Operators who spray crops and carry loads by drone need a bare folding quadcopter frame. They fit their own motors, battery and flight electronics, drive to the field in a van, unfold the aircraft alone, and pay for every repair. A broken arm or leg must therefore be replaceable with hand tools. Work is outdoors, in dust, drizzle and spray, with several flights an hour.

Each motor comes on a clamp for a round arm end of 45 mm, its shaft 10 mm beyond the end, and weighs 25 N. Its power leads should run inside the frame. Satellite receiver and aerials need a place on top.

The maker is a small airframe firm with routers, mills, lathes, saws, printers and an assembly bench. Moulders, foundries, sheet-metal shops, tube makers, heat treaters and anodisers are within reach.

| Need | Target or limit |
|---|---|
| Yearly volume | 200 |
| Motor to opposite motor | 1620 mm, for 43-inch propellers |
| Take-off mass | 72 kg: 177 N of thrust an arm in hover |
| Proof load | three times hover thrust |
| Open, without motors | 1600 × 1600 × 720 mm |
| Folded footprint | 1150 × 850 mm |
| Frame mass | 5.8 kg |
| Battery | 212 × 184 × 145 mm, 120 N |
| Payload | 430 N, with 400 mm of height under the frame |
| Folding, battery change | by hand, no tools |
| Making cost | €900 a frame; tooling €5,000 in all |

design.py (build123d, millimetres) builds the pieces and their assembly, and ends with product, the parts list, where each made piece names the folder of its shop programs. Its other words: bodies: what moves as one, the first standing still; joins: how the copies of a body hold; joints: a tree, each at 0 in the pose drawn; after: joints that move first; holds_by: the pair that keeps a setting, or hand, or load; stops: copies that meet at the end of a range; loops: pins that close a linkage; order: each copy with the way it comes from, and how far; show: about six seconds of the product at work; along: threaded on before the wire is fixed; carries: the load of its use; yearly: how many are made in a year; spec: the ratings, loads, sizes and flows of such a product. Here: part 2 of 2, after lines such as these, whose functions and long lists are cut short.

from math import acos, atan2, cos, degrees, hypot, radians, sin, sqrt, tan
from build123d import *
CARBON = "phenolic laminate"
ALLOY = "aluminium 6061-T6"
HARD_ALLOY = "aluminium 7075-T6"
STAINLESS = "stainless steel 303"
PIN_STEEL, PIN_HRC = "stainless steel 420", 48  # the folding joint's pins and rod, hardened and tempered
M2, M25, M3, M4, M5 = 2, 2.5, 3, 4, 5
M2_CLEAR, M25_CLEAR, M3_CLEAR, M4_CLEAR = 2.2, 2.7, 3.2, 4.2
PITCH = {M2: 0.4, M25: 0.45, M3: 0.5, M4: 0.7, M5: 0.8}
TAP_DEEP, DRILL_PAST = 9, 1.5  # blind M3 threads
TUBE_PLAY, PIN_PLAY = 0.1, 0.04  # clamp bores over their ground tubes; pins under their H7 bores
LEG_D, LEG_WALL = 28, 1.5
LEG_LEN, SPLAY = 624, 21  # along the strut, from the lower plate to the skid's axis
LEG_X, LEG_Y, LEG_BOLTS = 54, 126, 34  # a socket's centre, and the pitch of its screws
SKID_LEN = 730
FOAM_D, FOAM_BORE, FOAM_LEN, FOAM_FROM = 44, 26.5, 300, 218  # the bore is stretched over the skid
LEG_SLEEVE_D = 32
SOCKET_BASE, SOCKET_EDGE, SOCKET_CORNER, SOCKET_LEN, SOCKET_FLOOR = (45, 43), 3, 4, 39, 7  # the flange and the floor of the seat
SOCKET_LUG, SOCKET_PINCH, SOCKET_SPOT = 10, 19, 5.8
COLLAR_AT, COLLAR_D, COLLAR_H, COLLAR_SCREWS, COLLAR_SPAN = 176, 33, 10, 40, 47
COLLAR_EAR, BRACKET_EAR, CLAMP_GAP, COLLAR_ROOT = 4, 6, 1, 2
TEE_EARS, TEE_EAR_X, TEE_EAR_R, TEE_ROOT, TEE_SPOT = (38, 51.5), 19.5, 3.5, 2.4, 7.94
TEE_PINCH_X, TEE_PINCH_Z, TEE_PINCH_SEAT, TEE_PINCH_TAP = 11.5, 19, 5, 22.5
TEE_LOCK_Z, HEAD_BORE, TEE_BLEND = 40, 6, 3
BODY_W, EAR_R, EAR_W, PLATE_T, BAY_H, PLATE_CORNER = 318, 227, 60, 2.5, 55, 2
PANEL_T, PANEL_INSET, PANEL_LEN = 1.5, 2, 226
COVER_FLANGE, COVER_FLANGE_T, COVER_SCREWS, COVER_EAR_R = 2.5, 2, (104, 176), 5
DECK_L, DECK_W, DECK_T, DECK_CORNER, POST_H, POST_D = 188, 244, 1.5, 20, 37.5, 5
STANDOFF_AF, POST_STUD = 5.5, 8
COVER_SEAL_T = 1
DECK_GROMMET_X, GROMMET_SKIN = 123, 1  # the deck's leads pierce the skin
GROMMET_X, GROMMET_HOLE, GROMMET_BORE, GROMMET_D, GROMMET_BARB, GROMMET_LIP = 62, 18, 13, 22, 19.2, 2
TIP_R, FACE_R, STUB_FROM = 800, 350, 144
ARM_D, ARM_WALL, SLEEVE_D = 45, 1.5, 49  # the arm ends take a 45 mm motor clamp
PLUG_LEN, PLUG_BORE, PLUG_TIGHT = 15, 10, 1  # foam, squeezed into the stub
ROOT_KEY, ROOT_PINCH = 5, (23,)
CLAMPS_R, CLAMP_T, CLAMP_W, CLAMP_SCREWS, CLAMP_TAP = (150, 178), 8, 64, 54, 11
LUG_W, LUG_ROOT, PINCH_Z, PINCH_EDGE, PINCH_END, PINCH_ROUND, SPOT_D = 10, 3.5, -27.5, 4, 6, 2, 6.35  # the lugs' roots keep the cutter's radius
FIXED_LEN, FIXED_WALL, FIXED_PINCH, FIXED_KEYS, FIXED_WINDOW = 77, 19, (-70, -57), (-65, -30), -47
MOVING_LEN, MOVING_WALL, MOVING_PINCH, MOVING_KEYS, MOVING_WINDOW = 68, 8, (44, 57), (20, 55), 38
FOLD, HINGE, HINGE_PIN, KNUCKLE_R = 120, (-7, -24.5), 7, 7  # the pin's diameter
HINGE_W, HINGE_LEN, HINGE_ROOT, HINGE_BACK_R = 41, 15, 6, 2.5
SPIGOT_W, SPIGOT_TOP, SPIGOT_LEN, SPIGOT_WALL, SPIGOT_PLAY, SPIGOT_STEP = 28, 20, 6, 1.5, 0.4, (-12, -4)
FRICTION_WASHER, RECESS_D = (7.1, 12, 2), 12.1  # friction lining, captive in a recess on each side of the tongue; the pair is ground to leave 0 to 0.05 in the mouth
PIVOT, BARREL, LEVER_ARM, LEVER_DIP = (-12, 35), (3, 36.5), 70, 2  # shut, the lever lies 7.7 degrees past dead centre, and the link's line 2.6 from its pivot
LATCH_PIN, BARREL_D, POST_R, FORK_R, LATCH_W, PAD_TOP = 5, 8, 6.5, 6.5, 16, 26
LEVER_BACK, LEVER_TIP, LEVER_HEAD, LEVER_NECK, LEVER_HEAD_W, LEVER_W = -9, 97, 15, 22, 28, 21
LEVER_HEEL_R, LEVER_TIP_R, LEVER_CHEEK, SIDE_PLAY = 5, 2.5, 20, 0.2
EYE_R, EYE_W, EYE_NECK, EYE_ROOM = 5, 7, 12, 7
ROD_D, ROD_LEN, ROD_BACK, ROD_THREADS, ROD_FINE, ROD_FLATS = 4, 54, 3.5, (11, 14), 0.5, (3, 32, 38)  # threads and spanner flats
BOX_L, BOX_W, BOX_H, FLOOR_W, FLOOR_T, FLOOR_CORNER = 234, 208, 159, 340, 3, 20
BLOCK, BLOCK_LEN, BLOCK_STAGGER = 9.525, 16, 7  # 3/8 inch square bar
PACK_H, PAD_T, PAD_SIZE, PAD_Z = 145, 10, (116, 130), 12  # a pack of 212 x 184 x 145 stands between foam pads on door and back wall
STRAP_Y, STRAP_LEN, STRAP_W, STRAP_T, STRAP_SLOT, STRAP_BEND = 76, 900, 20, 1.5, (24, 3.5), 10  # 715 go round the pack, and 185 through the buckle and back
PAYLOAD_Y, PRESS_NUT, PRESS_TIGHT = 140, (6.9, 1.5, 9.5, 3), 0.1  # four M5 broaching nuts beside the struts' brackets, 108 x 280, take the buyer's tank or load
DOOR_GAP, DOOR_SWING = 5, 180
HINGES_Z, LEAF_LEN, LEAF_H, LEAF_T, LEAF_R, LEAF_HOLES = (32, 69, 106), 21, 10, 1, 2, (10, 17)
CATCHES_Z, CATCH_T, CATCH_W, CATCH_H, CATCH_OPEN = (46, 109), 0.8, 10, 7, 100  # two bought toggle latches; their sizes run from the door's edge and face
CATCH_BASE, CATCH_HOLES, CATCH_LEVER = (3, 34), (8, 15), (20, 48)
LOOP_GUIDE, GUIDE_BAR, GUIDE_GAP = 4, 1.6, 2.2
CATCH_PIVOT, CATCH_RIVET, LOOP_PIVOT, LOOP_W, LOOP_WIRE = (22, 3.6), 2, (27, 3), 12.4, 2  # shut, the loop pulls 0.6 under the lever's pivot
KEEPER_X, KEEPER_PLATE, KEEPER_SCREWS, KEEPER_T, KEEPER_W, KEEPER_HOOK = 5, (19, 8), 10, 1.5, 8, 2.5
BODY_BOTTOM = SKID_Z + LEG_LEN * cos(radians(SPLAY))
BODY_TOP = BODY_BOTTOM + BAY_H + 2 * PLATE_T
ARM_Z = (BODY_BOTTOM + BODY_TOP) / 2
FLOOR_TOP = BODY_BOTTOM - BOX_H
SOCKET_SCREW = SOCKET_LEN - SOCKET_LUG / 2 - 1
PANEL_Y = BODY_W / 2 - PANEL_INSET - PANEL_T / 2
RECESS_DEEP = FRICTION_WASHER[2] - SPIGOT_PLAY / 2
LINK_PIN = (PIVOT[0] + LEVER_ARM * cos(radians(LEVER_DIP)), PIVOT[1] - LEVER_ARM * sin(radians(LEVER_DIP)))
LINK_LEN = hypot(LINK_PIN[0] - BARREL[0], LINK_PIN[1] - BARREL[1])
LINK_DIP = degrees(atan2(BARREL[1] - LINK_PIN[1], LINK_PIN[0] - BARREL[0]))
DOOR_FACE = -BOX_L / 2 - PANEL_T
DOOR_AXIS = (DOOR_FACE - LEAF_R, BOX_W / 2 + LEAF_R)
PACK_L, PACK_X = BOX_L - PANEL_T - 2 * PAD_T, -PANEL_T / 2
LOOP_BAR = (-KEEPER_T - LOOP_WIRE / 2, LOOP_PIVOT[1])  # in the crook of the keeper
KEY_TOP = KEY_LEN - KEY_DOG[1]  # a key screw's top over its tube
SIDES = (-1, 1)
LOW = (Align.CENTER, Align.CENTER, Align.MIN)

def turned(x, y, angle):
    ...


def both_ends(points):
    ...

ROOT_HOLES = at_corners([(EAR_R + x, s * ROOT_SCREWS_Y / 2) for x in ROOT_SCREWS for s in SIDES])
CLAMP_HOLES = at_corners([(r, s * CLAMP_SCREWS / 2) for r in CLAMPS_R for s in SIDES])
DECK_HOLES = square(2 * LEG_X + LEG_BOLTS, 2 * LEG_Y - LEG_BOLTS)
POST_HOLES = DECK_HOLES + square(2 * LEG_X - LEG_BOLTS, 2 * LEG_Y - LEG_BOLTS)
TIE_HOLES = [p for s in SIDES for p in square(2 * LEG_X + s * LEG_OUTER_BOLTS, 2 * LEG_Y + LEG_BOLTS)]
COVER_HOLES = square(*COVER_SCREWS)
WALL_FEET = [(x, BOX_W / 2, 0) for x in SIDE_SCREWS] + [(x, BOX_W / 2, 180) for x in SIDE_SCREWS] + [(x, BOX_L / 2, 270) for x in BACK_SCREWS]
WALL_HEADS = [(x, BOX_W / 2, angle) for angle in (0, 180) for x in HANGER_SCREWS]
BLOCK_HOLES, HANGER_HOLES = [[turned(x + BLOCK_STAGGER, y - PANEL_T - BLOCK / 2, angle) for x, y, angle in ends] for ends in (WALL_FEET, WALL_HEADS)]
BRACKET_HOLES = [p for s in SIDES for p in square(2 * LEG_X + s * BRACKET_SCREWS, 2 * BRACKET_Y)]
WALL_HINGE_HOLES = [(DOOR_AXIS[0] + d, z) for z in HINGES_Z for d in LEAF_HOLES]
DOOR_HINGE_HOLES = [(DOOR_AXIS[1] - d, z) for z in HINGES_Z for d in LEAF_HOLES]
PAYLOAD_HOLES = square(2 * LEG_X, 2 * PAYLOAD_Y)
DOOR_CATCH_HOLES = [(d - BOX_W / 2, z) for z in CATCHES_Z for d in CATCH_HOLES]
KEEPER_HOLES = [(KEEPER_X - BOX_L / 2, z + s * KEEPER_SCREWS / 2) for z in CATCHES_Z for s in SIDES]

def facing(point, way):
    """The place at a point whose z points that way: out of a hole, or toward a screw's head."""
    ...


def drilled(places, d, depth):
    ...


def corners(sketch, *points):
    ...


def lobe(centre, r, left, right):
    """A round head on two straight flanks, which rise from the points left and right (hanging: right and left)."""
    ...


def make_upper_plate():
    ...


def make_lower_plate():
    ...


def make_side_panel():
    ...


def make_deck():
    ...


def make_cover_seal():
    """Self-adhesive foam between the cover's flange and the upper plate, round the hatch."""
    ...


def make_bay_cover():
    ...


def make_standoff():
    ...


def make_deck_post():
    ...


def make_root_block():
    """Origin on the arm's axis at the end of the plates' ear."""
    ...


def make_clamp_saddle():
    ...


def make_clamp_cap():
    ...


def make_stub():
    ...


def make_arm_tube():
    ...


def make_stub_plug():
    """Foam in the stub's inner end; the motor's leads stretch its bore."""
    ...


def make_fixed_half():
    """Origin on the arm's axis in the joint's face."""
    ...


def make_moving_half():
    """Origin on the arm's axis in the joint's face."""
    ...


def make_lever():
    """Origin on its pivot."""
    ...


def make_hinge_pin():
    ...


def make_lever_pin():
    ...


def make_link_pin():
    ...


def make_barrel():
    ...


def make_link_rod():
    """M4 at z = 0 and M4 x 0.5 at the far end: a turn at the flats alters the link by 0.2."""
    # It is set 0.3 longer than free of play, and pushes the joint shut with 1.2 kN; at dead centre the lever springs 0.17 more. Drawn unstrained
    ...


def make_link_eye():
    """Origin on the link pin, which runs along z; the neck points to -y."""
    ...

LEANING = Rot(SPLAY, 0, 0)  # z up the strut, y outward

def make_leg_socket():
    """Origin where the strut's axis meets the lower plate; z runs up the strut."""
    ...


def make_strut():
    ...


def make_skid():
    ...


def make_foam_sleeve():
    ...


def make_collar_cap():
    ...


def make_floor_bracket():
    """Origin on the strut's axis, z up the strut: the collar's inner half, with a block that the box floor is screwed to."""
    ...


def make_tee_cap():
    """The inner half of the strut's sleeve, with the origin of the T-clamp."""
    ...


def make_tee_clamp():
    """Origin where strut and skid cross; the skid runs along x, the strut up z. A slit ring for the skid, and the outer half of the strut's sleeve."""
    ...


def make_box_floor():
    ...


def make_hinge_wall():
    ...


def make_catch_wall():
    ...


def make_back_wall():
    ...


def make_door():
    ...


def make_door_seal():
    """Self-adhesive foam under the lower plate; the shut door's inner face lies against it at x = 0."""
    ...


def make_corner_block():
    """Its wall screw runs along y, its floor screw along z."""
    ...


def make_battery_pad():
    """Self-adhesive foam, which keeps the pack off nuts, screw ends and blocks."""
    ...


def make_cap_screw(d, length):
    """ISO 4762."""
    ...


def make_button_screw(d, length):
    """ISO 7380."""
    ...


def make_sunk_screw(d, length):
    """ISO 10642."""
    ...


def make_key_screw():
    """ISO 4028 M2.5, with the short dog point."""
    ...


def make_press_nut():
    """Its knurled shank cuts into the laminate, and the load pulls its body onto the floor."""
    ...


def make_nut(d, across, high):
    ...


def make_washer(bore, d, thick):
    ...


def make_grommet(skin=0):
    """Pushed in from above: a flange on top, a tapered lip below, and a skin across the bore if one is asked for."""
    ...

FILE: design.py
def make_strap():
    """Lengthwise round the pack and through two slots of the floor, whose top is z = 0; it is pulled tight and closed on the pack's face at the door."""
    with BuildPart() as part:
        with BuildSketch(Plane.XZ):
            for grow, mode in ((STRAP_T, Mode.ADD), (0, Mode.SUBTRACT)):
                with BuildSketch(mode=mode) as loop:
                    with Locations((0, (PACK_H - FLOOR_T) / 2)):
                        Rectangle(PACK_L + 2 * grow, PACK_H + FLOOR_T + 2 * grow)
                    fillet(loop.vertices().group_by(Axis.Y)[-1], STRAP_BEND + grow)
                    fillet(loop.vertices().group_by(Axis.Y)[0], 1 + grow)
        extrude(amount=STRAP_W / 2, both=True)
    return part.part


def make_hinge_leaf(middle):
    """A leaf of the door hinge, along +x from the pin on z: the wall's with the two outer knuckles, the door's with the middle one."""
    with BuildPart() as part:
        with Locations((0, LEAF_T - LEAF_R, 0)):
            Box(LEAF_LEN, LEAF_T, LEAF_H, align=(Align.MIN, Align.MAX, Align.CENTER))
        Cylinder(LEAF_R, LEAF_H)
        if middle:
            with Locations(*[(0, 0, s * LEAF_H / 2) for s in SIDES]):
                Box(2 * LEAF_R + 1, 2 * LEAF_R + 1, LEAF_H - 4, mode=Mode.SUBTRACT)
            Cylinder(LEAF_R / 2 + 0.03, LEAF_H, mode=Mode.SUBTRACT)
        else:
            Box(2 * LEAF_R + 1, 2 * LEAF_R + 1, 4.1, mode=Mode.SUBTRACT)
            Cylinder(LEAF_R / 2, LEAF_H)
        drilled([facing((x, 0, 0), (0, 1, 0)) for x in LEAF_HOLES], M25_CLEAR, LEAF_R)
    return part.part


def make_catch_base():
    """The toggle latch's parts share one origin, on the door's face at its edge; x runs along the door and z out of it."""
    start, end = CATCH_BASE
    width, (x, z) = CATCH_W - 2 * CATCH_T - SIDE_PLAY, CATCH_PIVOT
    with BuildPart() as part:
        extrude(Plane.XZ * lobe(CATCH_PIVOT, CATCH_RIVET, (x - z, 0), (x + z, 0)), amount=width / 2, both=True)
        with Locations((x, 0, 0)):
            Box(2 * z, width - 2 * CATCH_T, CATCH_H, align=LOW, mode=Mode.SUBTRACT)
        with Locations(((start + end) / 2, 0, 0)):
            Box(end - start, width, CATCH_T, align=LOW)
        # the two bars that the loop runs between, on their post, and the lever's rivet
        bars = [LOOP_PIVOT[1] + s * (GUIDE_GAP + GUIDE_BAR) / 2 for s in SIDES]
        with Locations((LOOP_GUIDE, 0, 0)):
            Box(CATCH_T, width, bars[1], align=LOW)
        with Locations(*[facing((LOOP_GUIDE, 0, high), (0, 1, 0)) for high in bars]):
            Cylinder(GUIDE_BAR / 2, LOOP_W + LOOP_WIRE)
        with Locations(facing((x, 0, z), (0, 1, 0))):
            Cylinder(CATCH_RIVET / 2, CATCH_W)
        drilled([Pos(d, 0, CATCH_T) for d in CATCH_HOLES], M25_CLEAR, CATCH_T)
    return part.part


def make_catch():
    """The toggle's lever: a channel whose cheeks rest on the door, with a lip for the finger."""
    start, end = CATCH_LEVER
    with BuildPart() as part:
        with BuildSketch(Plane.XZ) as side:
            heel, nose = (start, CATCH_PIVOT[1] - CATCH_RIVET), (start, CATCH_H)
            Polygon(heel, (LOOP_PIVOT[0], 0), (CATCH_BASE[1], 0), (end, CATCH_H - 2 * CATCH_T), (end, CATCH_H), nose, align=None)
            fillet(corners(side, heel), CATCH_RIVET)
        extrude(amount=CATCH_W / 2, both=True)
        fillet(part.edges().filter_by(Axis.X).group_by(Axis.Z)[-1], 1.5 * CATCH_T)
        Box(4 * end, CATCH_W - 2 * CATCH_T, CATCH_H - CATCH_T, align=LOW, mode=Mode.SUBTRACT)
        for (x, z), d in ((CATCH_PIVOT, CATCH_RIVET), (LOOP_PIVOT, LOOP_WIRE)):
            drilled([facing((x, CATCH_W / 2, z), (0, 1, 0))], d + PIN_PLAY, CATCH_W)
    return part.part


def make_catch_loop():
    with BuildPart() as part:
        with BuildSketch(Plane.XY.offset(LOOP_PIVOT[1]), mode=Mode.PRIVATE) as frame:
            with Locations(((LOOP_BAR[0] + LOOP_PIVOT[0]) / 2, 0)):
                RectangleRounded(LOOP_PIVOT[0] - LOOP_BAR[0], LOOP_W, 0.6 * LOOP_WIRE)
        with BuildSketch(Plane.XZ):
            with Locations(LOOP_PIVOT):
                Circle(LOOP_WIRE / 2)
        sweep(path=frame.sketch.face().outer_wire())
    return part.part


def make_keeper():
    """The toggle's strike on the side wall: a plate for two screws, and a hook that stands out past the door."""
    middle, top = -PANEL_T - KEEPER_X, LOOP_BAR[1] + LOOP_WIRE / 2
    with BuildPart() as part:
        with BuildSketch(Plane.XZ) as side:
            crook, tip = (-KEEPER_T, top), -KEEPER_T - KEEPER_HOOK
            Polygon((0, middle), (0, top + KEEPER_T), (tip, top + KEEPER_T), (tip, top), crook, (-KEEPER_T, middle), align=None)
            fillet(corners(side, crook), LOOP_WIRE / 2)
            fillet(corners(side, (0, top + KEEPER_T)), LOOP_WIRE / 2 + KEEPER_T)
        extrude(amount=KEEPER_W / 2, both=True)
        with BuildSketch(Plane.YZ):
            with Locations((0, middle)):
                SlotOverall(*KEEPER_PLATE)
        extrude(amount=-KEEPER_T)
        drilled([facing((0, s * KEEPER_SCREWS / 2, middle), (1, 0, 0)) for s in SIDES], M25_CLEAR, KEEPER_T)
    return part.part


# ================================================================ places
BODY = Rot(0, 0, 45)
ARMS = [Rot(0, 0, 90 * k) * Pos(0, 0, ARM_Z) for k in range(4)]
ROOTS = [arm * Pos(EAR_R, 0, 0) for arm in ARMS]
JOINTS = [arm * Pos(FACE_R, 0, 0) for arm in ARMS]
LINKS = [joint * Pos(BARREL[0], 0, BARREL[1]) * Rot(0, LINK_DIP, 0) for joint in JOINTS]
GEAR = [BODY * Rot(0, 0, angle) * Pos(0, LEG_Y, BODY_BOTTOM) * LEANING for angle in (0, 180)]
LEGS = [side * Pos(s * LEG_X, 0, 0) for side in GEAR for s in SIDES]
COLLARS = [leg * Pos(0, 0, -COLLAR_AT) for leg in LEGS]
TEES = [leg * Pos(0, 0, -LEG_LEN) for leg in LEGS]
SKIDS = [side * Pos(0, 0, -LEG_LEN) for side in GEAR]
BOX = BODY * Pos(0, 0, FLOOR_TOP)
FEET = [BOX * Rot(0, 0, angle) * Pos(x, y, BLOCK / 2) for x, y, angle in WALL_FEET]
HEADS = [BOX * Rot(0, 0, angle) * Pos(x, y, BOX_H - BLOCK / 2) for x, y, angle in WALL_HEADS]
CATCHES = [BOX * Plane((DOOR_FACE, -BOX_W / 2, z), (0, 1, 0), (-1, 0, 0)).location for z in CATCHES_Z]
UPRIGHT, ACROSS = Rot(90, 0, 0), Plane.YZ.location  # a flat piece stood up along x, and along y
PLUS_X, MINUS_X, PLUS_Y, MINUS_Y, UP, DOWN = (1, 0, 0), (-1, 0, 0), (0, 1, 0), (0, -1, 0), (0, 0, 1), (0, 0, -1)


def on_body(points, z, way=UP):
    return [BODY * facing((x, y, z), way) for x, y in points]


def pin_ends(at, width):
    return [joint * facing((at[0], s * width / 2, at[1]), (0, s, 0)) for joint in JOINTS for s in SIDES]


def pin_places(at):
    return [joint * Pos(at[0], 0, at[1]) * UPRIGHT for joint in JOINTS]


if __name__ == "__main__":
    side_panel, standoff, deck_post, root_block = make_side_panel(), make_standoff(), make_deck_post(), make_root_block()
    saddle, clamp_cap, stub, arm_tube = make_clamp_saddle(), make_clamp_cap(), make_stub(), make_arm_tube()
    fixed_half, moving_half, lever = make_fixed_half(), make_moving_half(), make_lever()
    hinge_pin, lever_pin, link_pin = make_hinge_pin(), make_lever_pin(), make_link_pin()
    barrel, link_rod, link_eye = make_barrel(), make_link_rod(), make_link_eye()
    leg_socket, strut, skid, foam = make_leg_socket(), make_strut(), make_skid(), make_foam_sleeve()
    bracket, collar_cap, tee_clamp, tee_cap = make_floor_bracket(), make_collar_cap(), make_tee_clamp(), make_tee_cap()
    corner_block, battery_pad, press_nut = make_corner_block(), make_battery_pad(), make_press_nut()
    keeper, catch_base, catch, catch_loop = make_keeper(), make_catch_base(), make_catch(), make_catch_loop()
    grommet, strap, wall_leaf, door_leaf = make_grommet(), make_strap(), make_hinge_leaf(False), make_hinge_leaf(True)
    deck_grommet, stub_plug = make_grommet(GROMMET_SKIN), make_stub_plug()
    m3x8, m3x10, m4x12, m4x40 = make_cap_screw(M3, 8), make_cap_screw(M3, 10), make_cap_screw(M4, 12), make_cap_screw(M4, 40)
    m2x3, m3x12, key_screw = make_cap_screw(M2, 3), make_cap_screw(M3, 12), make_key_screw()
    button_m25, button_m3x8 = make_button_screw(M25, 5), make_button_screw(M3, 8)
    sunk_m3, sunk_m4 = make_sunk_screw(M3, 6), make_sunk_screw(M4, 10)
    nut_m25, jam_nut, friction_washer = make_nut(M25, 5, 2), make_nut(M4, 7, 2), make_washer(*FRICTION_WASHER)

    assembly = Compound(children=[
        BODY * Pos(0, 0, BODY_BOTTOM) * make_lower_plate(),  # Lower plate-1
        BODY * Pos(0, 0, BODY_TOP - PLATE_T) * make_upper_plate(),  # Upper plate-1
        *[BODY * Rot(0, 0, 90 * k) * Pos(0, PANEL_Y + PANEL_T / 2, BODY_BOTTOM + PLATE_T) * UPRIGHT * side_panel for k in range(4)],  # Side panel
        *[p * standoff for p in on_body(POST_HOLES + TIE_HOLES + COVER_HOLES, BODY_BOTTOM + PLATE_T)],  # Standoff
        *[p * button_m3x8 for p in on_body(COVER_HOLES, BODY_BOTTOM, DOWN)],  # Standoff foot screw
        *[p * m3x10 for p in on_body(TIE_HOLES, BODY_TOP)],  # Standoff screw
        *[p * grommet for p in on_body(both_ends([(GROMMET_X, 0)]), BODY_BOTTOM)],  # Grommet
        *[p * deck_grommet for p in on_body(both_ends([(DECK_GROMMET_X, 0)]), BODY_TOP - PLATE_T)],  # Deck grommet
        BODY * Pos(0, 0, BODY_TOP) * make_cover_seal(),  # Cover seal-1
        BODY * Pos(0, 0, BODY_TOP + COVER_SEAL_T) * make_bay_cover(),  # Bay cover-1
        *[p * m3x10 for p in on_body(COVER_HOLES, BODY_TOP + COVER_SEAL_T + COVER_FLANGE_T)],  # Cover screw
        *[p * deck_post for p in on_body(POST_HOLES, BODY_TOP)],  # Deck post
        BODY * Pos(0, 0, BODY_TOP + POST_H) * make_deck(),  # Deck-1
        *[p * m3x8 for p in on_body(DECK_HOLES, BODY_TOP + POST_H + DECK_T)],  # Deck screw

        *[root * root_block for root in ROOTS],  # Root block
        *[p * m3x10 for p in on_body(ROOT_HOLES, BODY_BOTTOM, DOWN)],  # Lower root screw
        *[p * m3x10 for p in on_body(ROOT_HOLES, BODY_TOP)],  # Upper root screw
        *[root * facing((x, -LUG_W / 2, PINCH_Z), MINUS_Y) * m3x10 for root in ROOTS for x in ROOT_PINCH],  # Root pinch screw
        *[root * Pos(ROOT_KEY, 0, ARM_D / 2 + KEY_TOP) * key_screw for root in ROOTS],  # Root key screw
        *[arm * Pos(r, 0, 0) * ACROSS * saddle for arm in ARMS for r in CLAMPS_R],  # Clamp saddle
        *[arm * Pos(r, 0, 0) * Rot(180, 0, 0) * ACROSS * clamp_cap for arm in ARMS for r in CLAMPS_R],  # Clamp cap
        *[p * m4x12 for p in on_body(CLAMP_HOLES, BODY_BOTTOM, DOWN)],  # Saddle screw
        *[p * m4x40 for p in on_body(CLAMP_HOLES, BODY_TOP)],  # Clamp screw
        *[arm * Pos(STUB_FROM, 0, 0) * stub for arm in ARMS],  # Stub
        *[arm * Pos(STUB_FROM, 0, 0) * stub_plug for arm in ARMS],  # Stub plug

        *[joint * fixed_half for joint in JOINTS],  # Fixed half
        *[joint * facing((x, -LUG_W / 2, PINCH_Z), MINUS_Y) * m3x10 for joint in JOINTS for x in FIXED_PINCH],  # Stub pinch screw
        *[joint * facing((x, s * (ARM_D / 2 + KEY_TOP), 0), (0, s, 0)) * key_screw for joint in JOINTS for s in SIDES for x in FIXED_KEYS],  # Stub key screw
        *[joint * moving_half for joint in JOINTS],  # Moving half
        *[joint * facing((x, -LUG_W / 2, PINCH_Z), MINUS_Y) * m3x10 for joint in JOINTS for x in MOVING_PINCH],  # Arm pinch screw
        *[joint * facing((x, s * (ARM_D / 2 + KEY_TOP), 0), (0, s, 0)) * key_screw for joint in JOINTS for s in SIDES for x in MOVING_KEYS],  # Arm key screw
        *[joint * Pos(MOVING_WALL, 0, 0) * arm_tube for joint in JOINTS],  # Arm tube
        *[p * hinge_pin for p in pin_places(HINGE)],  # Hinge pin
        *[p * sunk_m4 for p in pin_ends(HINGE, HINGE_W)],  # Hinge screw
        *[p * friction_washer for p in pin_ends(HINGE, SPIGOT_W - 2 * RECESS_DEEP)],  # Friction washer
        *[joint * Pos(PIVOT[0], 0, PIVOT[1]) * Rot(0, LEVER_DIP, 0) * lever for joint in JOINTS],  # Lever
        *[p * lever_pin for p in pin_places(PIVOT)],  # Lever pin
        *[p * sunk_m3 for p in pin_ends(PIVOT, LEVER_HEAD_W)],  # Lever screw
        *[p * link_pin for p in pin_places(LINK_PIN)],  # Link pin
        *[p * sunk_m3 for p in pin_ends(LINK_PIN, LEVER_W)],  # Link screw
        *[link * UPRIGHT * barrel for link in LINKS],  # Barrel
        *[link * Pos(-ROD_BACK, 0, 0) * Rot(0, 90, 0) * link_rod for link in LINKS],  # Link rod
        *[link * Pos(LINK_LEN - EYE_NECK, 0, 0) * Rot(0, -90, 0) * jam_nut for link in LINKS],  # Jam nut
        *[link * Pos(LINK_LEN, 0, 0) * UPRIGHT * Rot(0, 0, -90) * link_eye for link in LINKS],  # Link eye

        *[leg * leg_socket for leg in LEGS],  # Leg socket
        *[p * m3x12 for p in on_body(POST_HOLES + TIE_HOLES, BODY_BOTTOM - SOCKET_EDGE, DOWN)],  # Flange screw
        *[leg * facing((-LUG_W / 2, SOCKET_PINCH, -SOCKET_SCREW), MINUS_X) * m3x10 for leg in LEGS],  # Socket screw
        *[leg * Pos(0, 0, -SOCKET_FLOOR) * Rot(0, 90, 0) * strut for leg in LEGS],  # Strut
        *[collar * bracket for collar in COLLARS],  # Floor bracket
        *[collar * collar_cap for collar in COLLARS],  # Collar cap
        *[collar * facing((s * COLLAR_SCREWS / 2, COLLAR_EAR + CLAMP_GAP / 2, 0), PLUS_Y) * m3x10 for collar in COLLARS for s in SIDES],  # Collar screw
        *[p * m3x10 for p in on_body(BRACKET_HOLES, FLOOR_TOP)],  # Bracket screw
        *[tee * tee_clamp for tee in TEES],  # Tee clamp
        *[tee * tee_cap for tee in TEES],  # Tee cap
        *[tee * facing((s * TEE_EAR_X, LUG_W / 2, z), PLUS_Y) * m3x10 for tee in TEES for s in SIDES for z in TEE_EARS],  # Tee ear screw
        *[tee * facing((s * TEE_PINCH_X, TEE_PINCH_SEAT, TEE_PINCH_Z), PLUS_Y) * m3x10 for tee in TEES for s in SIDES],  # Skid pinch screw
        *[tee * facing((0, LEG_SLEEVE_D / 2, TEE_LOCK_Z), PLUS_Y) * m2x3 for tee in TEES],  # Strut key screw
        *[tee * facing((0, LEG_D / 2 + KEY_TOP, 0), PLUS_Y) * key_screw for tee in TEES],  # Skid key screw
        *[p * Pos(-SKID_LEN / 2, 0, 0) * skid for p in SKIDS],  # Skid
        *[p * Rot(0, 0, angle) * Pos(FOAM_FROM, 0, 0) * foam for p in SKIDS for angle in (0, 180)],  # Foam sleeve

        BOX * Pos(0, 0, -FLOOR_T) * make_box_floor(),  # Box floor-1
        BOX * Pos(0, BOX_W / 2, 0) * UPRIGHT * make_hinge_wall(),  # Hinge wall-1
        BOX * Pos(0, PANEL_T - BOX_W / 2, 0) * UPRIGHT * make_catch_wall(),  # Catch wall-1
        BOX * Pos(BOX_L / 2 - PANEL_T, 0, 0) * ACROSS * make_back_wall(),  # Back wall-1
        *[p * Pos(BLOCK_STAGGER / 2, -PANEL_T - BLOCK / 2, 0) * corner_block for p in FEET + HEADS],  # Corner block
        *[p * facing((0, 0, 0), PLUS_Y) * button_m3x8 for p in FEET + HEADS],  # Wall screw
        *[p * button_m3x8 for p in on_body(HANGER_HOLES, BODY_BOTTOM + PLATE_T)],  # Hanger screw
        *[p * button_m3x8 for p in on_body(BLOCK_HOLES, FLOOR_TOP - FLOOR_T, DOWN)],  # Floor screw
        *[p * press_nut for p in on_body(PAYLOAD_HOLES, FLOOR_TOP)],  # Payload nut
        *[BOX * Pos(PACK_X, s * STRAP_Y, 0) * strap for s in SIDES],  # Strap
        *[BOX * Pos(x, 0, PAD_Z + PAD_SIZE[1] / 2) * ACROSS * battery_pad for x in (-BOX_L / 2, PACK_X + PACK_L / 2)],  # Battery pad
        BOX * Pos(DOOR_FACE, 0, 0) * ACROSS * make_door(),  # Door-1
        BODY * Pos(-BOX_L / 2, 0, BODY_BOTTOM) * make_door_seal(),  # Door seal-1
        *[BOX * Pos(*DOOR_AXIS, z) * wall_leaf for z in HINGES_Z],  # Wall leaf
        *[BOX * Pos(*DOOR_AXIS, z) * Rot(0, 0, -90) * Rot(180, 0, 0) * door_leaf for z in HINGES_Z],  # Door leaf
        *[BOX * facing((x, BOX_W / 2 + LEAF_T, z), PLUS_Y) * button_m25 for x, z in WALL_HINGE_HOLES],  # Wall leaf screw
        *[BOX * facing((x, BOX_W / 2 - PANEL_T, z), MINUS_Y) * nut_m25 for x, z in WALL_HINGE_HOLES],  # Wall leaf nut
        *[BOX * facing((DOOR_FACE - LEAF_T, y, z), MINUS_X) * button_m25 for y, z in DOOR_HINGE_HOLES],  # Door leaf screw
        *[BOX * facing((-BOX_L / 2, y, z), PLUS_X) * nut_m25 for y, z in DOOR_HINGE_HOLES],  # Door leaf nut
        *[p * keeper for p in CATCHES],  # Keeper
        *[BOX * facing((x, -BOX_W / 2 - KEEPER_T, z), MINUS_Y) * button_m25 for x, z in KEEPER_HOLES],  # Keeper screw
        *[BOX * facing((x, PANEL_T - BOX_W / 2, z), PLUS_Y) * nut_m25 for x, z in KEEPER_HOLES],  # Keeper nut
        *[p * catch_base for p in CATCHES],  # Catch base
        *[p * catch for p in CATCHES],  # Catch
        *[p * catch_loop for p in CATCHES],  # Catch loop
        *[BOX * facing((DOOR_FACE - CATCH_T, y, z), MINUS_X) * button_m25 for y, z in DOOR_CATCH_HOLES],  # Catch screw
        *[BOX * facing((-BOX_L / 2, y, z), PLUS_X) * nut_m25 for y, z in DOOR_CATCH_HOLES],  # Catch nut
    ])


# ================================================================ product
TWILL, ANODISED, BRIGHT = "#2b2d33 plastic", "#17181b anodised aluminium", "stainless steel"


def each(name, count, k=0):
    """The names of the k-th run of so many copies."""
    return [f"{name}-{k * count + i + 1}" for i in range(count)]


def point(place, x=0, y=0, z=0):
    return [round(c, 4) for c in (place * Pos(x, y, z)).position]


def way(place, direction):
    return [round(c, 6) for c in (place * Pos(*direction)).position - place.position]


def put(names, place, direction, travel):
    return {"put": [names] if isinstance(names, str) else names, "from": way(place, direction), "travel": travel}


def thread(male, d, start, end, pitch=None):
    return {"male": male, "d": d, "pitch": pitch or PITCH[d], "from": list(start), "to": list(end)}


def made(material, finish, *names, **more):
    return {name: {"folder": name.lower().replace(" ", "_"), "material": material, "finish": finish, **more} for name in names}


def bought(what, finish, *names, **more):
    return {name: {"bought": what, "finish": finish, **more} for name in names}


def latch_angles(fold):
    """The lever's lift and the link's swing on the lever, with the arm folded so far."""
    x, z = turned(BARREL[0] - HINGE[0], BARREL[1] - HINGE[1], -fold)
    x, z = x + HINGE[0] - PIVOT[0], z + HINGE[1] - PIVOT[1]
    reach = hypot(x, z)
    lift = atan2(z, x) + acos((LEVER_ARM**2 + reach**2 - LINK_LEN**2) / (2 * LEVER_ARM * reach))
    swing = acos((LEVER_ARM**2 + LINK_LEN**2 - reach**2) / (2 * LEVER_ARM * LINK_LEN))
    return round(degrees(lift) + LEVER_DIP, 1), round(degrees(swing) + LINK_DIP - LEVER_DIP, 1)


UNLATCHED = latch_angles(FOLD - 0.1)[1]


def plate_steps():
    """What is screwed to the lower plate from below, while its underside is still free. Each strut is pinched in its socket on the bench."""
    steps = [{"put": ["Lower plate-1"]}, put(each("Grommet", 2), BODY, UP, 10), put("Door seal-1", BODY, DOWN, 10),
             put(each("Root block", 4), BODY, UP, 20), put(each("Lower root screw", 24), BODY, DOWN, 15),
             put(each("Clamp saddle", 8), BODY, UP, 20), put(each("Saddle screw", 16), BODY, DOWN, 18),
             put(each("Standoff", 20), BODY, UP, 15), put(each("Standoff foot screw", 4), BODY, DOWN, 12)]
    for n, leg in enumerate(LEGS, 1):
        parts = [{"put": [f"Leg socket-{n}"]}, put(f"Strut-{n}", leg, DOWN, 40), put(f"Socket screw-{n}", leg, MINUS_X, 15)]
        steps += [{"group": f"leg {n}", "steps": parts}, put(f"@leg {n}", BODY, DOWN, 20)]
    return steps + [put(each("Flange screw", 16), BODY, DOWN, 30)]


def body_steps():
    steps = []
    for k, arm in enumerate(ARMS):
        steps += [put(f"Stub-{k + 1}", arm, PLUS_X, 125), put(f"Stub plug-{k + 1}", arm, MINUS_X, PLUG_LEN + 10), put(f"Root key screw-{k + 1}", arm, UP, 10), put(f"Root pinch screw-{k + 1}", arm, MINUS_Y, 15)]
    return steps + [put(each("Clamp cap", 8), BODY, UP, 30), put(each("Side panel", 4), BODY, UP, 65), put("Upper plate-1", BODY, UP, 20),
                    put(each("Upper root screw", 24), BODY, UP, 15), put(each("Clamp screw", 16), BODY, UP, 45), put(each("Standoff screw", 8), BODY, UP, 15),
                    put(each("Deck grommet", 2), BODY, UP, 10), put("Cover seal-1", BODY, UP, 10), put("Bay cover-1", BODY, UP, 20), put(each("Cover screw", 4), BODY, UP, 15),
                    put(each("Deck post", 8), BODY, UP, 15), put("Deck-1", BODY, UP, 20), put(each("Deck screw", 4), BODY, UP, 12)]

def box_steps():
    hinges = len(HINGES_Z)
    door = [{"put": ["Door-1"]}, *[put([f"Door leaf-{i + 1}", f"Wall leaf-{i + 1}"], BODY, MINUS_X, 30) for i in range(hinges)],
            put(each("Door leaf screw", 2 * hinges), BODY, MINUS_X, 10), put(each("Door leaf nut", 2 * hinges), BODY, PLUS_X, 10), put("Battery pad-1", BODY, PLUS_X, 15)]
    hooked = [way(BODY, (0, -KEEPER_HOOK - SIDE_PLAY, 0)), way(BODY, (-15, 0, 0))]
    back = [{"put": ["Back wall-1"]}, put("Battery pad-2", BODY, MINUS_X, 15)]
    box = [{"put": ["Box floor-1"]}, put(each("Payload nut", 4), BODY, UP, 10), put(each("Corner block", 10), BODY, UP, 15), put(each("Floor screw", 10), BODY, DOWN, 12),
           put(each("Floor bracket", 4), BODY, DOWN, 15), put(each("Bracket screw", 8), BODY, UP, 15),
           put("Hinge wall-1", BODY, PLUS_Y, 15), put(each("Corner block", 2, 5), BODY, MINUS_Y, 15), put(each("Wall screw", 4) + each("Wall screw", 2, 5), BODY, PLUS_Y, 12),
           put("Catch wall-1", BODY, MINUS_Y, 15), put(each("Corner block", 2, 6), BODY, PLUS_Y, 15), put(each("Wall screw", 4, 1) + each("Wall screw", 2, 6), BODY, MINUS_Y, 12),
           put(each("Keeper", 2), BODY, MINUS_Y, 12), put(each("Keeper screw", 4), BODY, MINUS_Y, 10), put(each("Keeper nut", 4), BODY, PLUS_Y, 8),
           {"group": "door", "steps": door}, put("@door", BODY, MINUS_X, 30),
           put(each("Wall leaf screw", 2 * hinges), BODY, PLUS_Y, 10), put(each("Wall leaf nut", 2 * hinges), BODY, MINUS_Y, 6),
           *[{"put": [f"Catch base-{n}", f"Catch-{n}", f"Catch loop-{n}"], "path": hooked} for n in (1, 2)],
           put(each("Catch screw", 4), BODY, MINUS_X, 10), put(each("Catch nut", 4), BODY, PLUS_X, 10),
           {"group": "back", "steps": back}, put("@back", BODY, PLUS_X, 20), put(each("Wall screw", 2, 4), BODY, PLUS_X, 12),
           {"put": each("Strap", 2), "in_place": "threaded"}]
    return [{"group": "box", "steps": box}, put("@box", BODY, DOWN, LEG_LEN), put(each("Hanger screw", 4), BODY, UP, 12)]


def gear_steps(k):
    side = GEAR[k]
    skid = [{"put": [f"Skid-{k + 1}"]}, put(f"Tee clamp-{2 * k + 1}", side, MINUS_X, SKID_LEN / 2), put(f"Tee clamp-{2 * k + 2}", side, PLUS_X, SKID_LEN / 2),
            put(each("Skid key screw", 2, k), side, PLUS_Y, 10), put(each("Skid pinch screw", 4, k), side, PLUS_Y, 25),
            put(f"Foam sleeve-{2 * k + 1}", side, PLUS_X, FOAM_LEN / 2 + 10), put(f"Foam sleeve-{2 * k + 2}", side, MINUS_X, FOAM_LEN / 2 + 10)]
    return [put(each("Collar cap", 2, k), side, PLUS_Y, 20), put(each("Collar screw", 4, k), side, PLUS_Y, 15),
            {"group": f"skid {k + 1}", "steps": skid}, put(f"@skid {k + 1}", side, DOWN, 40), put(each("Strut key screw", 2, k), side, PLUS_Y, 10),
            put(each("Tee cap", 2, k), side, MINUS_Y, 20), put(each("Tee ear screw", 8, k), side, PLUS_Y, 15)]


def arm_steps(k):
    arm, link, n = ARMS[k], LINKS[k], k + 1

    def from_both_sides(name, count, travel):
        return [put(each(name, count, 2 * k + i), arm, side, travel) for i, side in enumerate((MINUS_Y, PLUS_Y))]

    return [put(f"Fixed half-{n}", arm, PLUS_X, 65), *from_both_sides("Stub key screw", 2, 10), put(each("Stub pinch screw", 2, k), arm, MINUS_Y, 15),
            {"group": f"tongue {n}", "steps": [{"put": [f"Moving half-{n}"]}, *from_both_sides("Friction washer", 1, 10)]}, put(f"@tongue {n}", arm, PLUS_X, 25),
            put(f"Hinge pin-{n}", arm, MINUS_Y, 45), *from_both_sides("Hinge screw", 1, 15),
            put(f"Barrel-{n}", arm, MINUS_Y, 20), put(f"Link rod-{n}", link, PLUS_X, 15),
            put(f"Jam nut-{n}", link, PLUS_X, 15), put(f"Link eye-{n}", link, PLUS_X, 12),
            put(f"Lever-{n}", arm, UP, 25), put(f"Lever pin-{n}", arm, MINUS_Y, 30), put(f"Link pin-{n}", arm, MINUS_Y, 25),
            *from_both_sides("Lever screw", 1, 10), *from_both_sides("Link screw", 1, 10),
            put(f"Arm tube-{n}", arm, PLUS_X, 100), *from_both_sides("Arm key screw", 2, 10), put(each("Arm pinch screw", 2, k), arm, MINUS_Y, 15)]


def arm_bodies(k):
    n = k + 1
    return {f"arm {n}": [f"Moving half-{n}", f"Arm tube-{n}", *each("Friction washer", 2, k), *each("Arm key screw", 4, k), *each("Arm pinch screw", 2, k)],
            f"lever {n}": [f"Lever-{n}", f"Lever pin-{n}", f"Link pin-{n}", *each("Lever screw", 2, k), *each("Link screw", 2, k)],
            f"link {n}": [f"Link rod-{n}", f"Link eye-{n}", f"Jam nut-{n}", f"Barrel-{n}"]}


def arm_joints(k):
    """Arm, lever and link form one four-bar. Shut, the link's thrust past dead centre keeps the lever on the fork; open, the hinge's friction keeps the arm."""
    joint, n = JOINTS[k], k + 1
    friction = [f"Friction washer-{2 * n}", f"Fixed half-{n}"]
    lifts = [latch_angles(fold)[0] for fold in range(FOLD + 1)]

    def hinge(name, on, moves, at, axis, span, **more):
        return {"name": f"{name} {n}", "type": "hinge", "on": on, "moves": f"{moves} {n}",
                "at": point(joint, at[0], 0, at[1]), "axis": way(joint, axis), "range": span, **more}

    return [hinge("fold", "frame", "arm", HINGE, PLUS_Y, [0, FOLD], holds_by=friction),
            hinge("lever", "frame", "lever", PIVOT, MINUS_Y, [min(lifts) - 0.1, max(lifts) + 0.1]),
            hinge("latch", f"lever {n}", "link", LINK_PIN, MINUS_Y, [0, UNLATCHED], holds_by=friction)]


def catch_joints(n):
    """A toggle latch on the door: lifting its lever runs the loop out of the keeper's hook."""
    place = CATCHES[n - 1]
    return [{"name": f"catch {n}", "type": "hinge", "on": "door", "moves": f"catch {n}", "at": point(place, CATCH_PIVOT[0], 0, CATCH_PIVOT[1]), "axis": way(place, MINUS_Y),
             "range": [0, CATCH_OPEN], "after": {"door": 0}, "holds_by": [f"Catch base-{n}", f"Catch-{n}"]},
            {"name": f"catch loop {n}", "type": "hinge", "on": f"catch {n}", "moves": f"catch loop {n}", "at": point(place, LOOP_PIVOT[0], 0, LOOP_PIVOT[1]), "axis": way(place, PLUS_Y),
             "range": [0, CATCH_OPEN], "after": {"door": 0}}]


HOVER, BATTERY, MOTOR, PAYLOAD = 177, 120, 25, 430  # newtons at 72 kg: a rotor's thrust, and the weights of a 30 Ah pack, a propulsion unit and the load

product = {
    "name": "Umbrella-folding carbon quadcopter frame, 1620 mm",
    "yearly": 200,
    "pieces": {
        **made(CARBON, TWILL, "Lower plate", "Upper plate", "Side panel", "Deck", "Box floor", "Hinge wall", "Catch wall", "Back wall", "Door"),
        **made(CARBON, TWILL, "Stub", "Arm tube", "Strut", "Skid"),
        **made(ALLOY, ANODISED, "Root block", "Clamp saddle", "Clamp cap", "Floor bracket", "Collar cap", "Tee clamp", "Tee cap", "Leg socket", "Corner block"),
        **made(HARD_ALLOY, ANODISED, "Fixed half", "Moving half", "Lever"),
        **made(PIN_STEEL, BRIGHT, "Hinge pin", "Lever pin", "Link pin"),
        **made(HARD_ALLOY, ANODISED, "Standoff"),
        **made(ALLOY, ANODISED, "Deck post", threads=[thread(True, M3, (0, 0, -1), (0, 0, -POST_STUD)), thread(False, M3, (0, 0, POST_H), (0, 0, POST_H - TAP_DEEP))]),
        **made(STAINLESS, BRIGHT, "Barrel", threads=[thread(False, M4, (BARREL_D / 2, 0, 0), (-BARREL_D / 2, 0, 0))]),
        **made(PIN_STEEL, BRIGHT, "Link rod",
               threads=[thread(True, M4, (0, 0, 0), (0, 0, ROD_THREADS[0])), thread(True, M4, (0, 0, ROD_LEN - ROD_THREADS[1]), (0, 0, ROD_LEN), ROD_FINE)]),
        **made(HARD_ALLOY, ANODISED, "Link eye", threads=[thread(False, M4, (0, -EYE_NECK, 0), (0, -LATCH_PIN / 2, 0), ROD_FINE)]),
        **made("PA12", "#1c1d20 plastic", "Bay cover"),
        **made("foam", "#25262a foam", "Foam sleeve"),  # closed-cell EPDM tube
        **made("foam", "#25262a foam", "Battery pad"),  # self-adhesive EVA sheet
        **made("foam", "#25262a foam", "Cover seal", "Door seal", "Stub plug"),  # closed-cell EPDM
        **bought("ISO4762 M3x10", BRIGHT, "Standoff screw", "Cover screw", "Lower root screw", "Upper root screw", "Root pinch screw", "Stub pinch screw", "Arm pinch screw",
                 "Socket screw", "Collar screw", "Bracket screw", "Tee ear screw", "Skid pinch screw"),
        **bought("ISO4762 M3x8", BRIGHT, "Deck screw"),
        **bought("ISO4762 M4x12", BRIGHT, "Saddle screw"),
        **bought("ISO4762 M4x40", BRIGHT, "Clamp screw"),
        **bought("ISO4762 M3x12", BRIGHT, "Flange screw"),
        **bought("dog-point set screw ISO 4028 M2.5 x 3", BRIGHT, "Root key screw", "Stub key screw", "Arm key screw", "Skid key screw",
                 material="stainless steel 304", grams=0.1, threads=[thread(True, M25, (0, 0, 0), (0, 0, -KEY_TOP))]),
        **bought("ISO10642 M4x10", BRIGHT, "Hinge screw"),
        **bought("ISO10642 M3x6", BRIGHT, "Lever screw", "Link screw"),
        **bought("ISO7380 M3x8", BRIGHT, "Wall screw", "Floor screw", "Hanger screw", "Standoff foot screw"),
        **bought("ISO4762 M2x3", BRIGHT, "Strut key screw"),
        **bought("ISO7380 M2.5x5", BRIGHT, "Wall leaf screw", "Door leaf screw", "Keeper screw", "Catch screw"),
        **bought("ISO4032 M2.5", BRIGHT, "Wall leaf nut", "Door leaf nut", "Keeper nut", "Catch nut"),
        **bought("broaching nut M5 for laminates, knurled shank for a 6.9 hole", BRIGHT, "Payload nut", material="stainless steel 304", grams=1.4,
                 threads=[thread(False, M5, (0, 0, PRESS_NUT[3]), (0, 0, -PRESS_NUT[1]))]),
        **bought("ISO4035 M4x0.5", BRIGHT, "Jam nut"),
        **bought("friction washer 7.1 x 12 x 2, moulded brake lining, friction 0.4", "#3a3632 plastic", "Friction washer", material="bakelite", grams=0.3),
        **bought("stainless corner toggle latch 48 x 14, holds 300 N", BRIGHT, "Catch base", "Catch", "Catch loop", material="stainless steel 304", grams=2.5),
        **bought("stainless strike for the toggle latch", BRIGHT, "Keeper", material="stainless steel 304", grams=2.5),
        **bought("butt hinge 10 x 42, stainless steel", BRIGHT, "Wall leaf", "Door leaf", material="stainless steel 304", grams=2),
        **bought("quick-fit cable grommet for an 18 mm hole in 2.5 mm plate", "black rubber", "Grommet", material="rubber", grams=1.5),
        **bought("quick-fit cable grommet with a closed skin, for an 18 mm hole in 2.5 mm plate", "black rubber", "Deck grommet", material="rubber", grams=1.7),
        **bought(f"hook-and-loop webbing band {STRAP_W} x {STRAP_LEN}", "black fabric", "Strap", material="webbing", grams=18, flexible=True),
    },
    "bodies": {
        "frame": ["Lower plate-1"],
        **{name: copies for k in range(4) for name, copies in arm_bodies(k).items()},
        "door": ["Door-1", *each("Door leaf", 3), *each("Door leaf screw", 6), *each("Door leaf nut", 6),
                 "Battery pad-1", *each("Catch base", 2), *each("Catch screw", 4), *each("Catch nut", 4)],
        **{f"{name.lower()} {n}": [f"{name}-{n}"] for name in ("Catch", "Catch loop") for n in (1, 2)},
    },
    "joins": [
        *[[f"{sleeve}-{n}", f"{tube}-{n}", "clamp"] for n in range(1, 5) for sleeve, tube in
          (("Root block", "Stub"), ("Fixed half", "Stub"), ("Moving half", "Arm tube"), ("Leg socket", "Strut"), ("Tee clamp", "Strut"), ("Tee cap", "Strut"), ("Collar cap", "Strut"))],
        *[[f"Clamp cap-{n}", f"Stub-{(n + 1) // 2}", "clamp"] for n in range(1, 9)],
        *[[f"Tee clamp-{n}", f"Skid-{(n + 1) // 2}", "clamp"] for n in range(1, 5)],
        *[[f"Foam sleeve-{n}", f"Skid-{(n + 1) // 2}", "press"] for n in range(1, 5)],
        *[[f"Strap-{n}", "Box floor-1", "tie"] for n in (1, 2)],  # threaded through its slots and closed on itself
        *[[f"Payload nut-{n}", "Box floor-1", "press"] for n in range(1, 5)],
        ["Battery pad-1", "Door-1", "glue"], ["Battery pad-2", "Back wall-1", "glue"],
        *[[f"Grommet-{n}", "Lower plate-1", "snap"] for n in (1, 2)],
        *[[f"Deck grommet-{n}", "Upper plate-1", "snap"] for n in (1, 2)],
        *[[f"Stub plug-{n}", f"Stub-{n}", "press"] for n in range(1, 5)],
        ["Cover seal-1", "Upper plate-1", "glue"], ["Door seal-1", "Lower plate-1", "glue"],
    ],
    "joints": [
        *[joint for k in range(4) for joint in arm_joints(k)],
        {"name": "door", "type": "hinge", "on": "frame", "moves": "door", "at": point(BOX, *DOOR_AXIS, HINGES_Z[1]), "axis": DOWN, "range": [0, DOOR_SWING],
         "after": {"catch 1": CATCH_OPEN, "catch 2": CATCH_OPEN}, "holds_by": "hand"},
        *catch_joints(1), *catch_joints(2),
    ],
    "stops": [*[{"joint": f"fold {n}", "at": at, "between": [f"Moving half-{n}", f"Fixed half-{n}"]} for n in range(1, 5) for at in (0, FOLD)],
              *[{"joint": f"latch {n}", "at": 0, "between": [f"Lever-{n}", f"Moving half-{n}"]} for n in range(1, 5)],
              {"joint": "door", "at": 0, "between": ["Door-1", "Catch wall-1"]},
              *[{"joint": f"catch {n}", "at": 0, "between": [f"Catch-{n}", "Door-1"]} for n in (1, 2)]],
    "loops": [*[{"between": [f"link {k + 1}", f"arm {k + 1}"], "at": point(link), "axis": way(link, PLUS_Y)} for k, link in enumerate(LINKS)],
              *[{"between": [f"catch loop {n}", "door"], "type": "slot", "at": point(place, LOOP_GUIDE, 0, LOOP_PIVOT[1]), "axis": way(place, PLUS_Y), "along": way(place, PLUS_X)}
                for n, place in enumerate(CATCHES, 1)]],
    "order": [*plate_steps(), *box_steps(), *body_steps(), *gear_steps(0), *gear_steps(1), *[step for k in range(4) for step in arm_steps(k)]],
    "show": [
        {"move": {f"latch {n}": UNLATCHED for n in range(1, 5)}, "seconds": 2},
        {"move": {f"latch {n}": 0 for n in range(1, 5)}, "seconds": 2},
        {"move": {"catch 1": CATCH_OPEN, "catch 2": CATCH_OPEN, "door": 0}, "seconds": 0.4},
        {"move": {"door": 110}, "seconds": 0.8},
        {"move": {"door": 0}, "seconds": 0.8},
        {"move": {"catch 1": 0, "catch 2": 0, "door": 0}, "seconds": 0.4},
    ],
    "carries": [{"on": ["Box floor-1"], "newtons": BATTERY}, {"on": each("Payload nut", 4), "newtons": PAYLOAD}],
    "spec": {"size": [1600, 1600, 720], "grams": 5800,
             "loads": [{"on": "Arm tube-1", "newtons": newtons, "way": direction, "at": point(ARMS[0], TIP_R)}  # the four arms are alike
                       for newtons, direction in ((HOVER, UP), (MOTOR, DOWN))]},
}
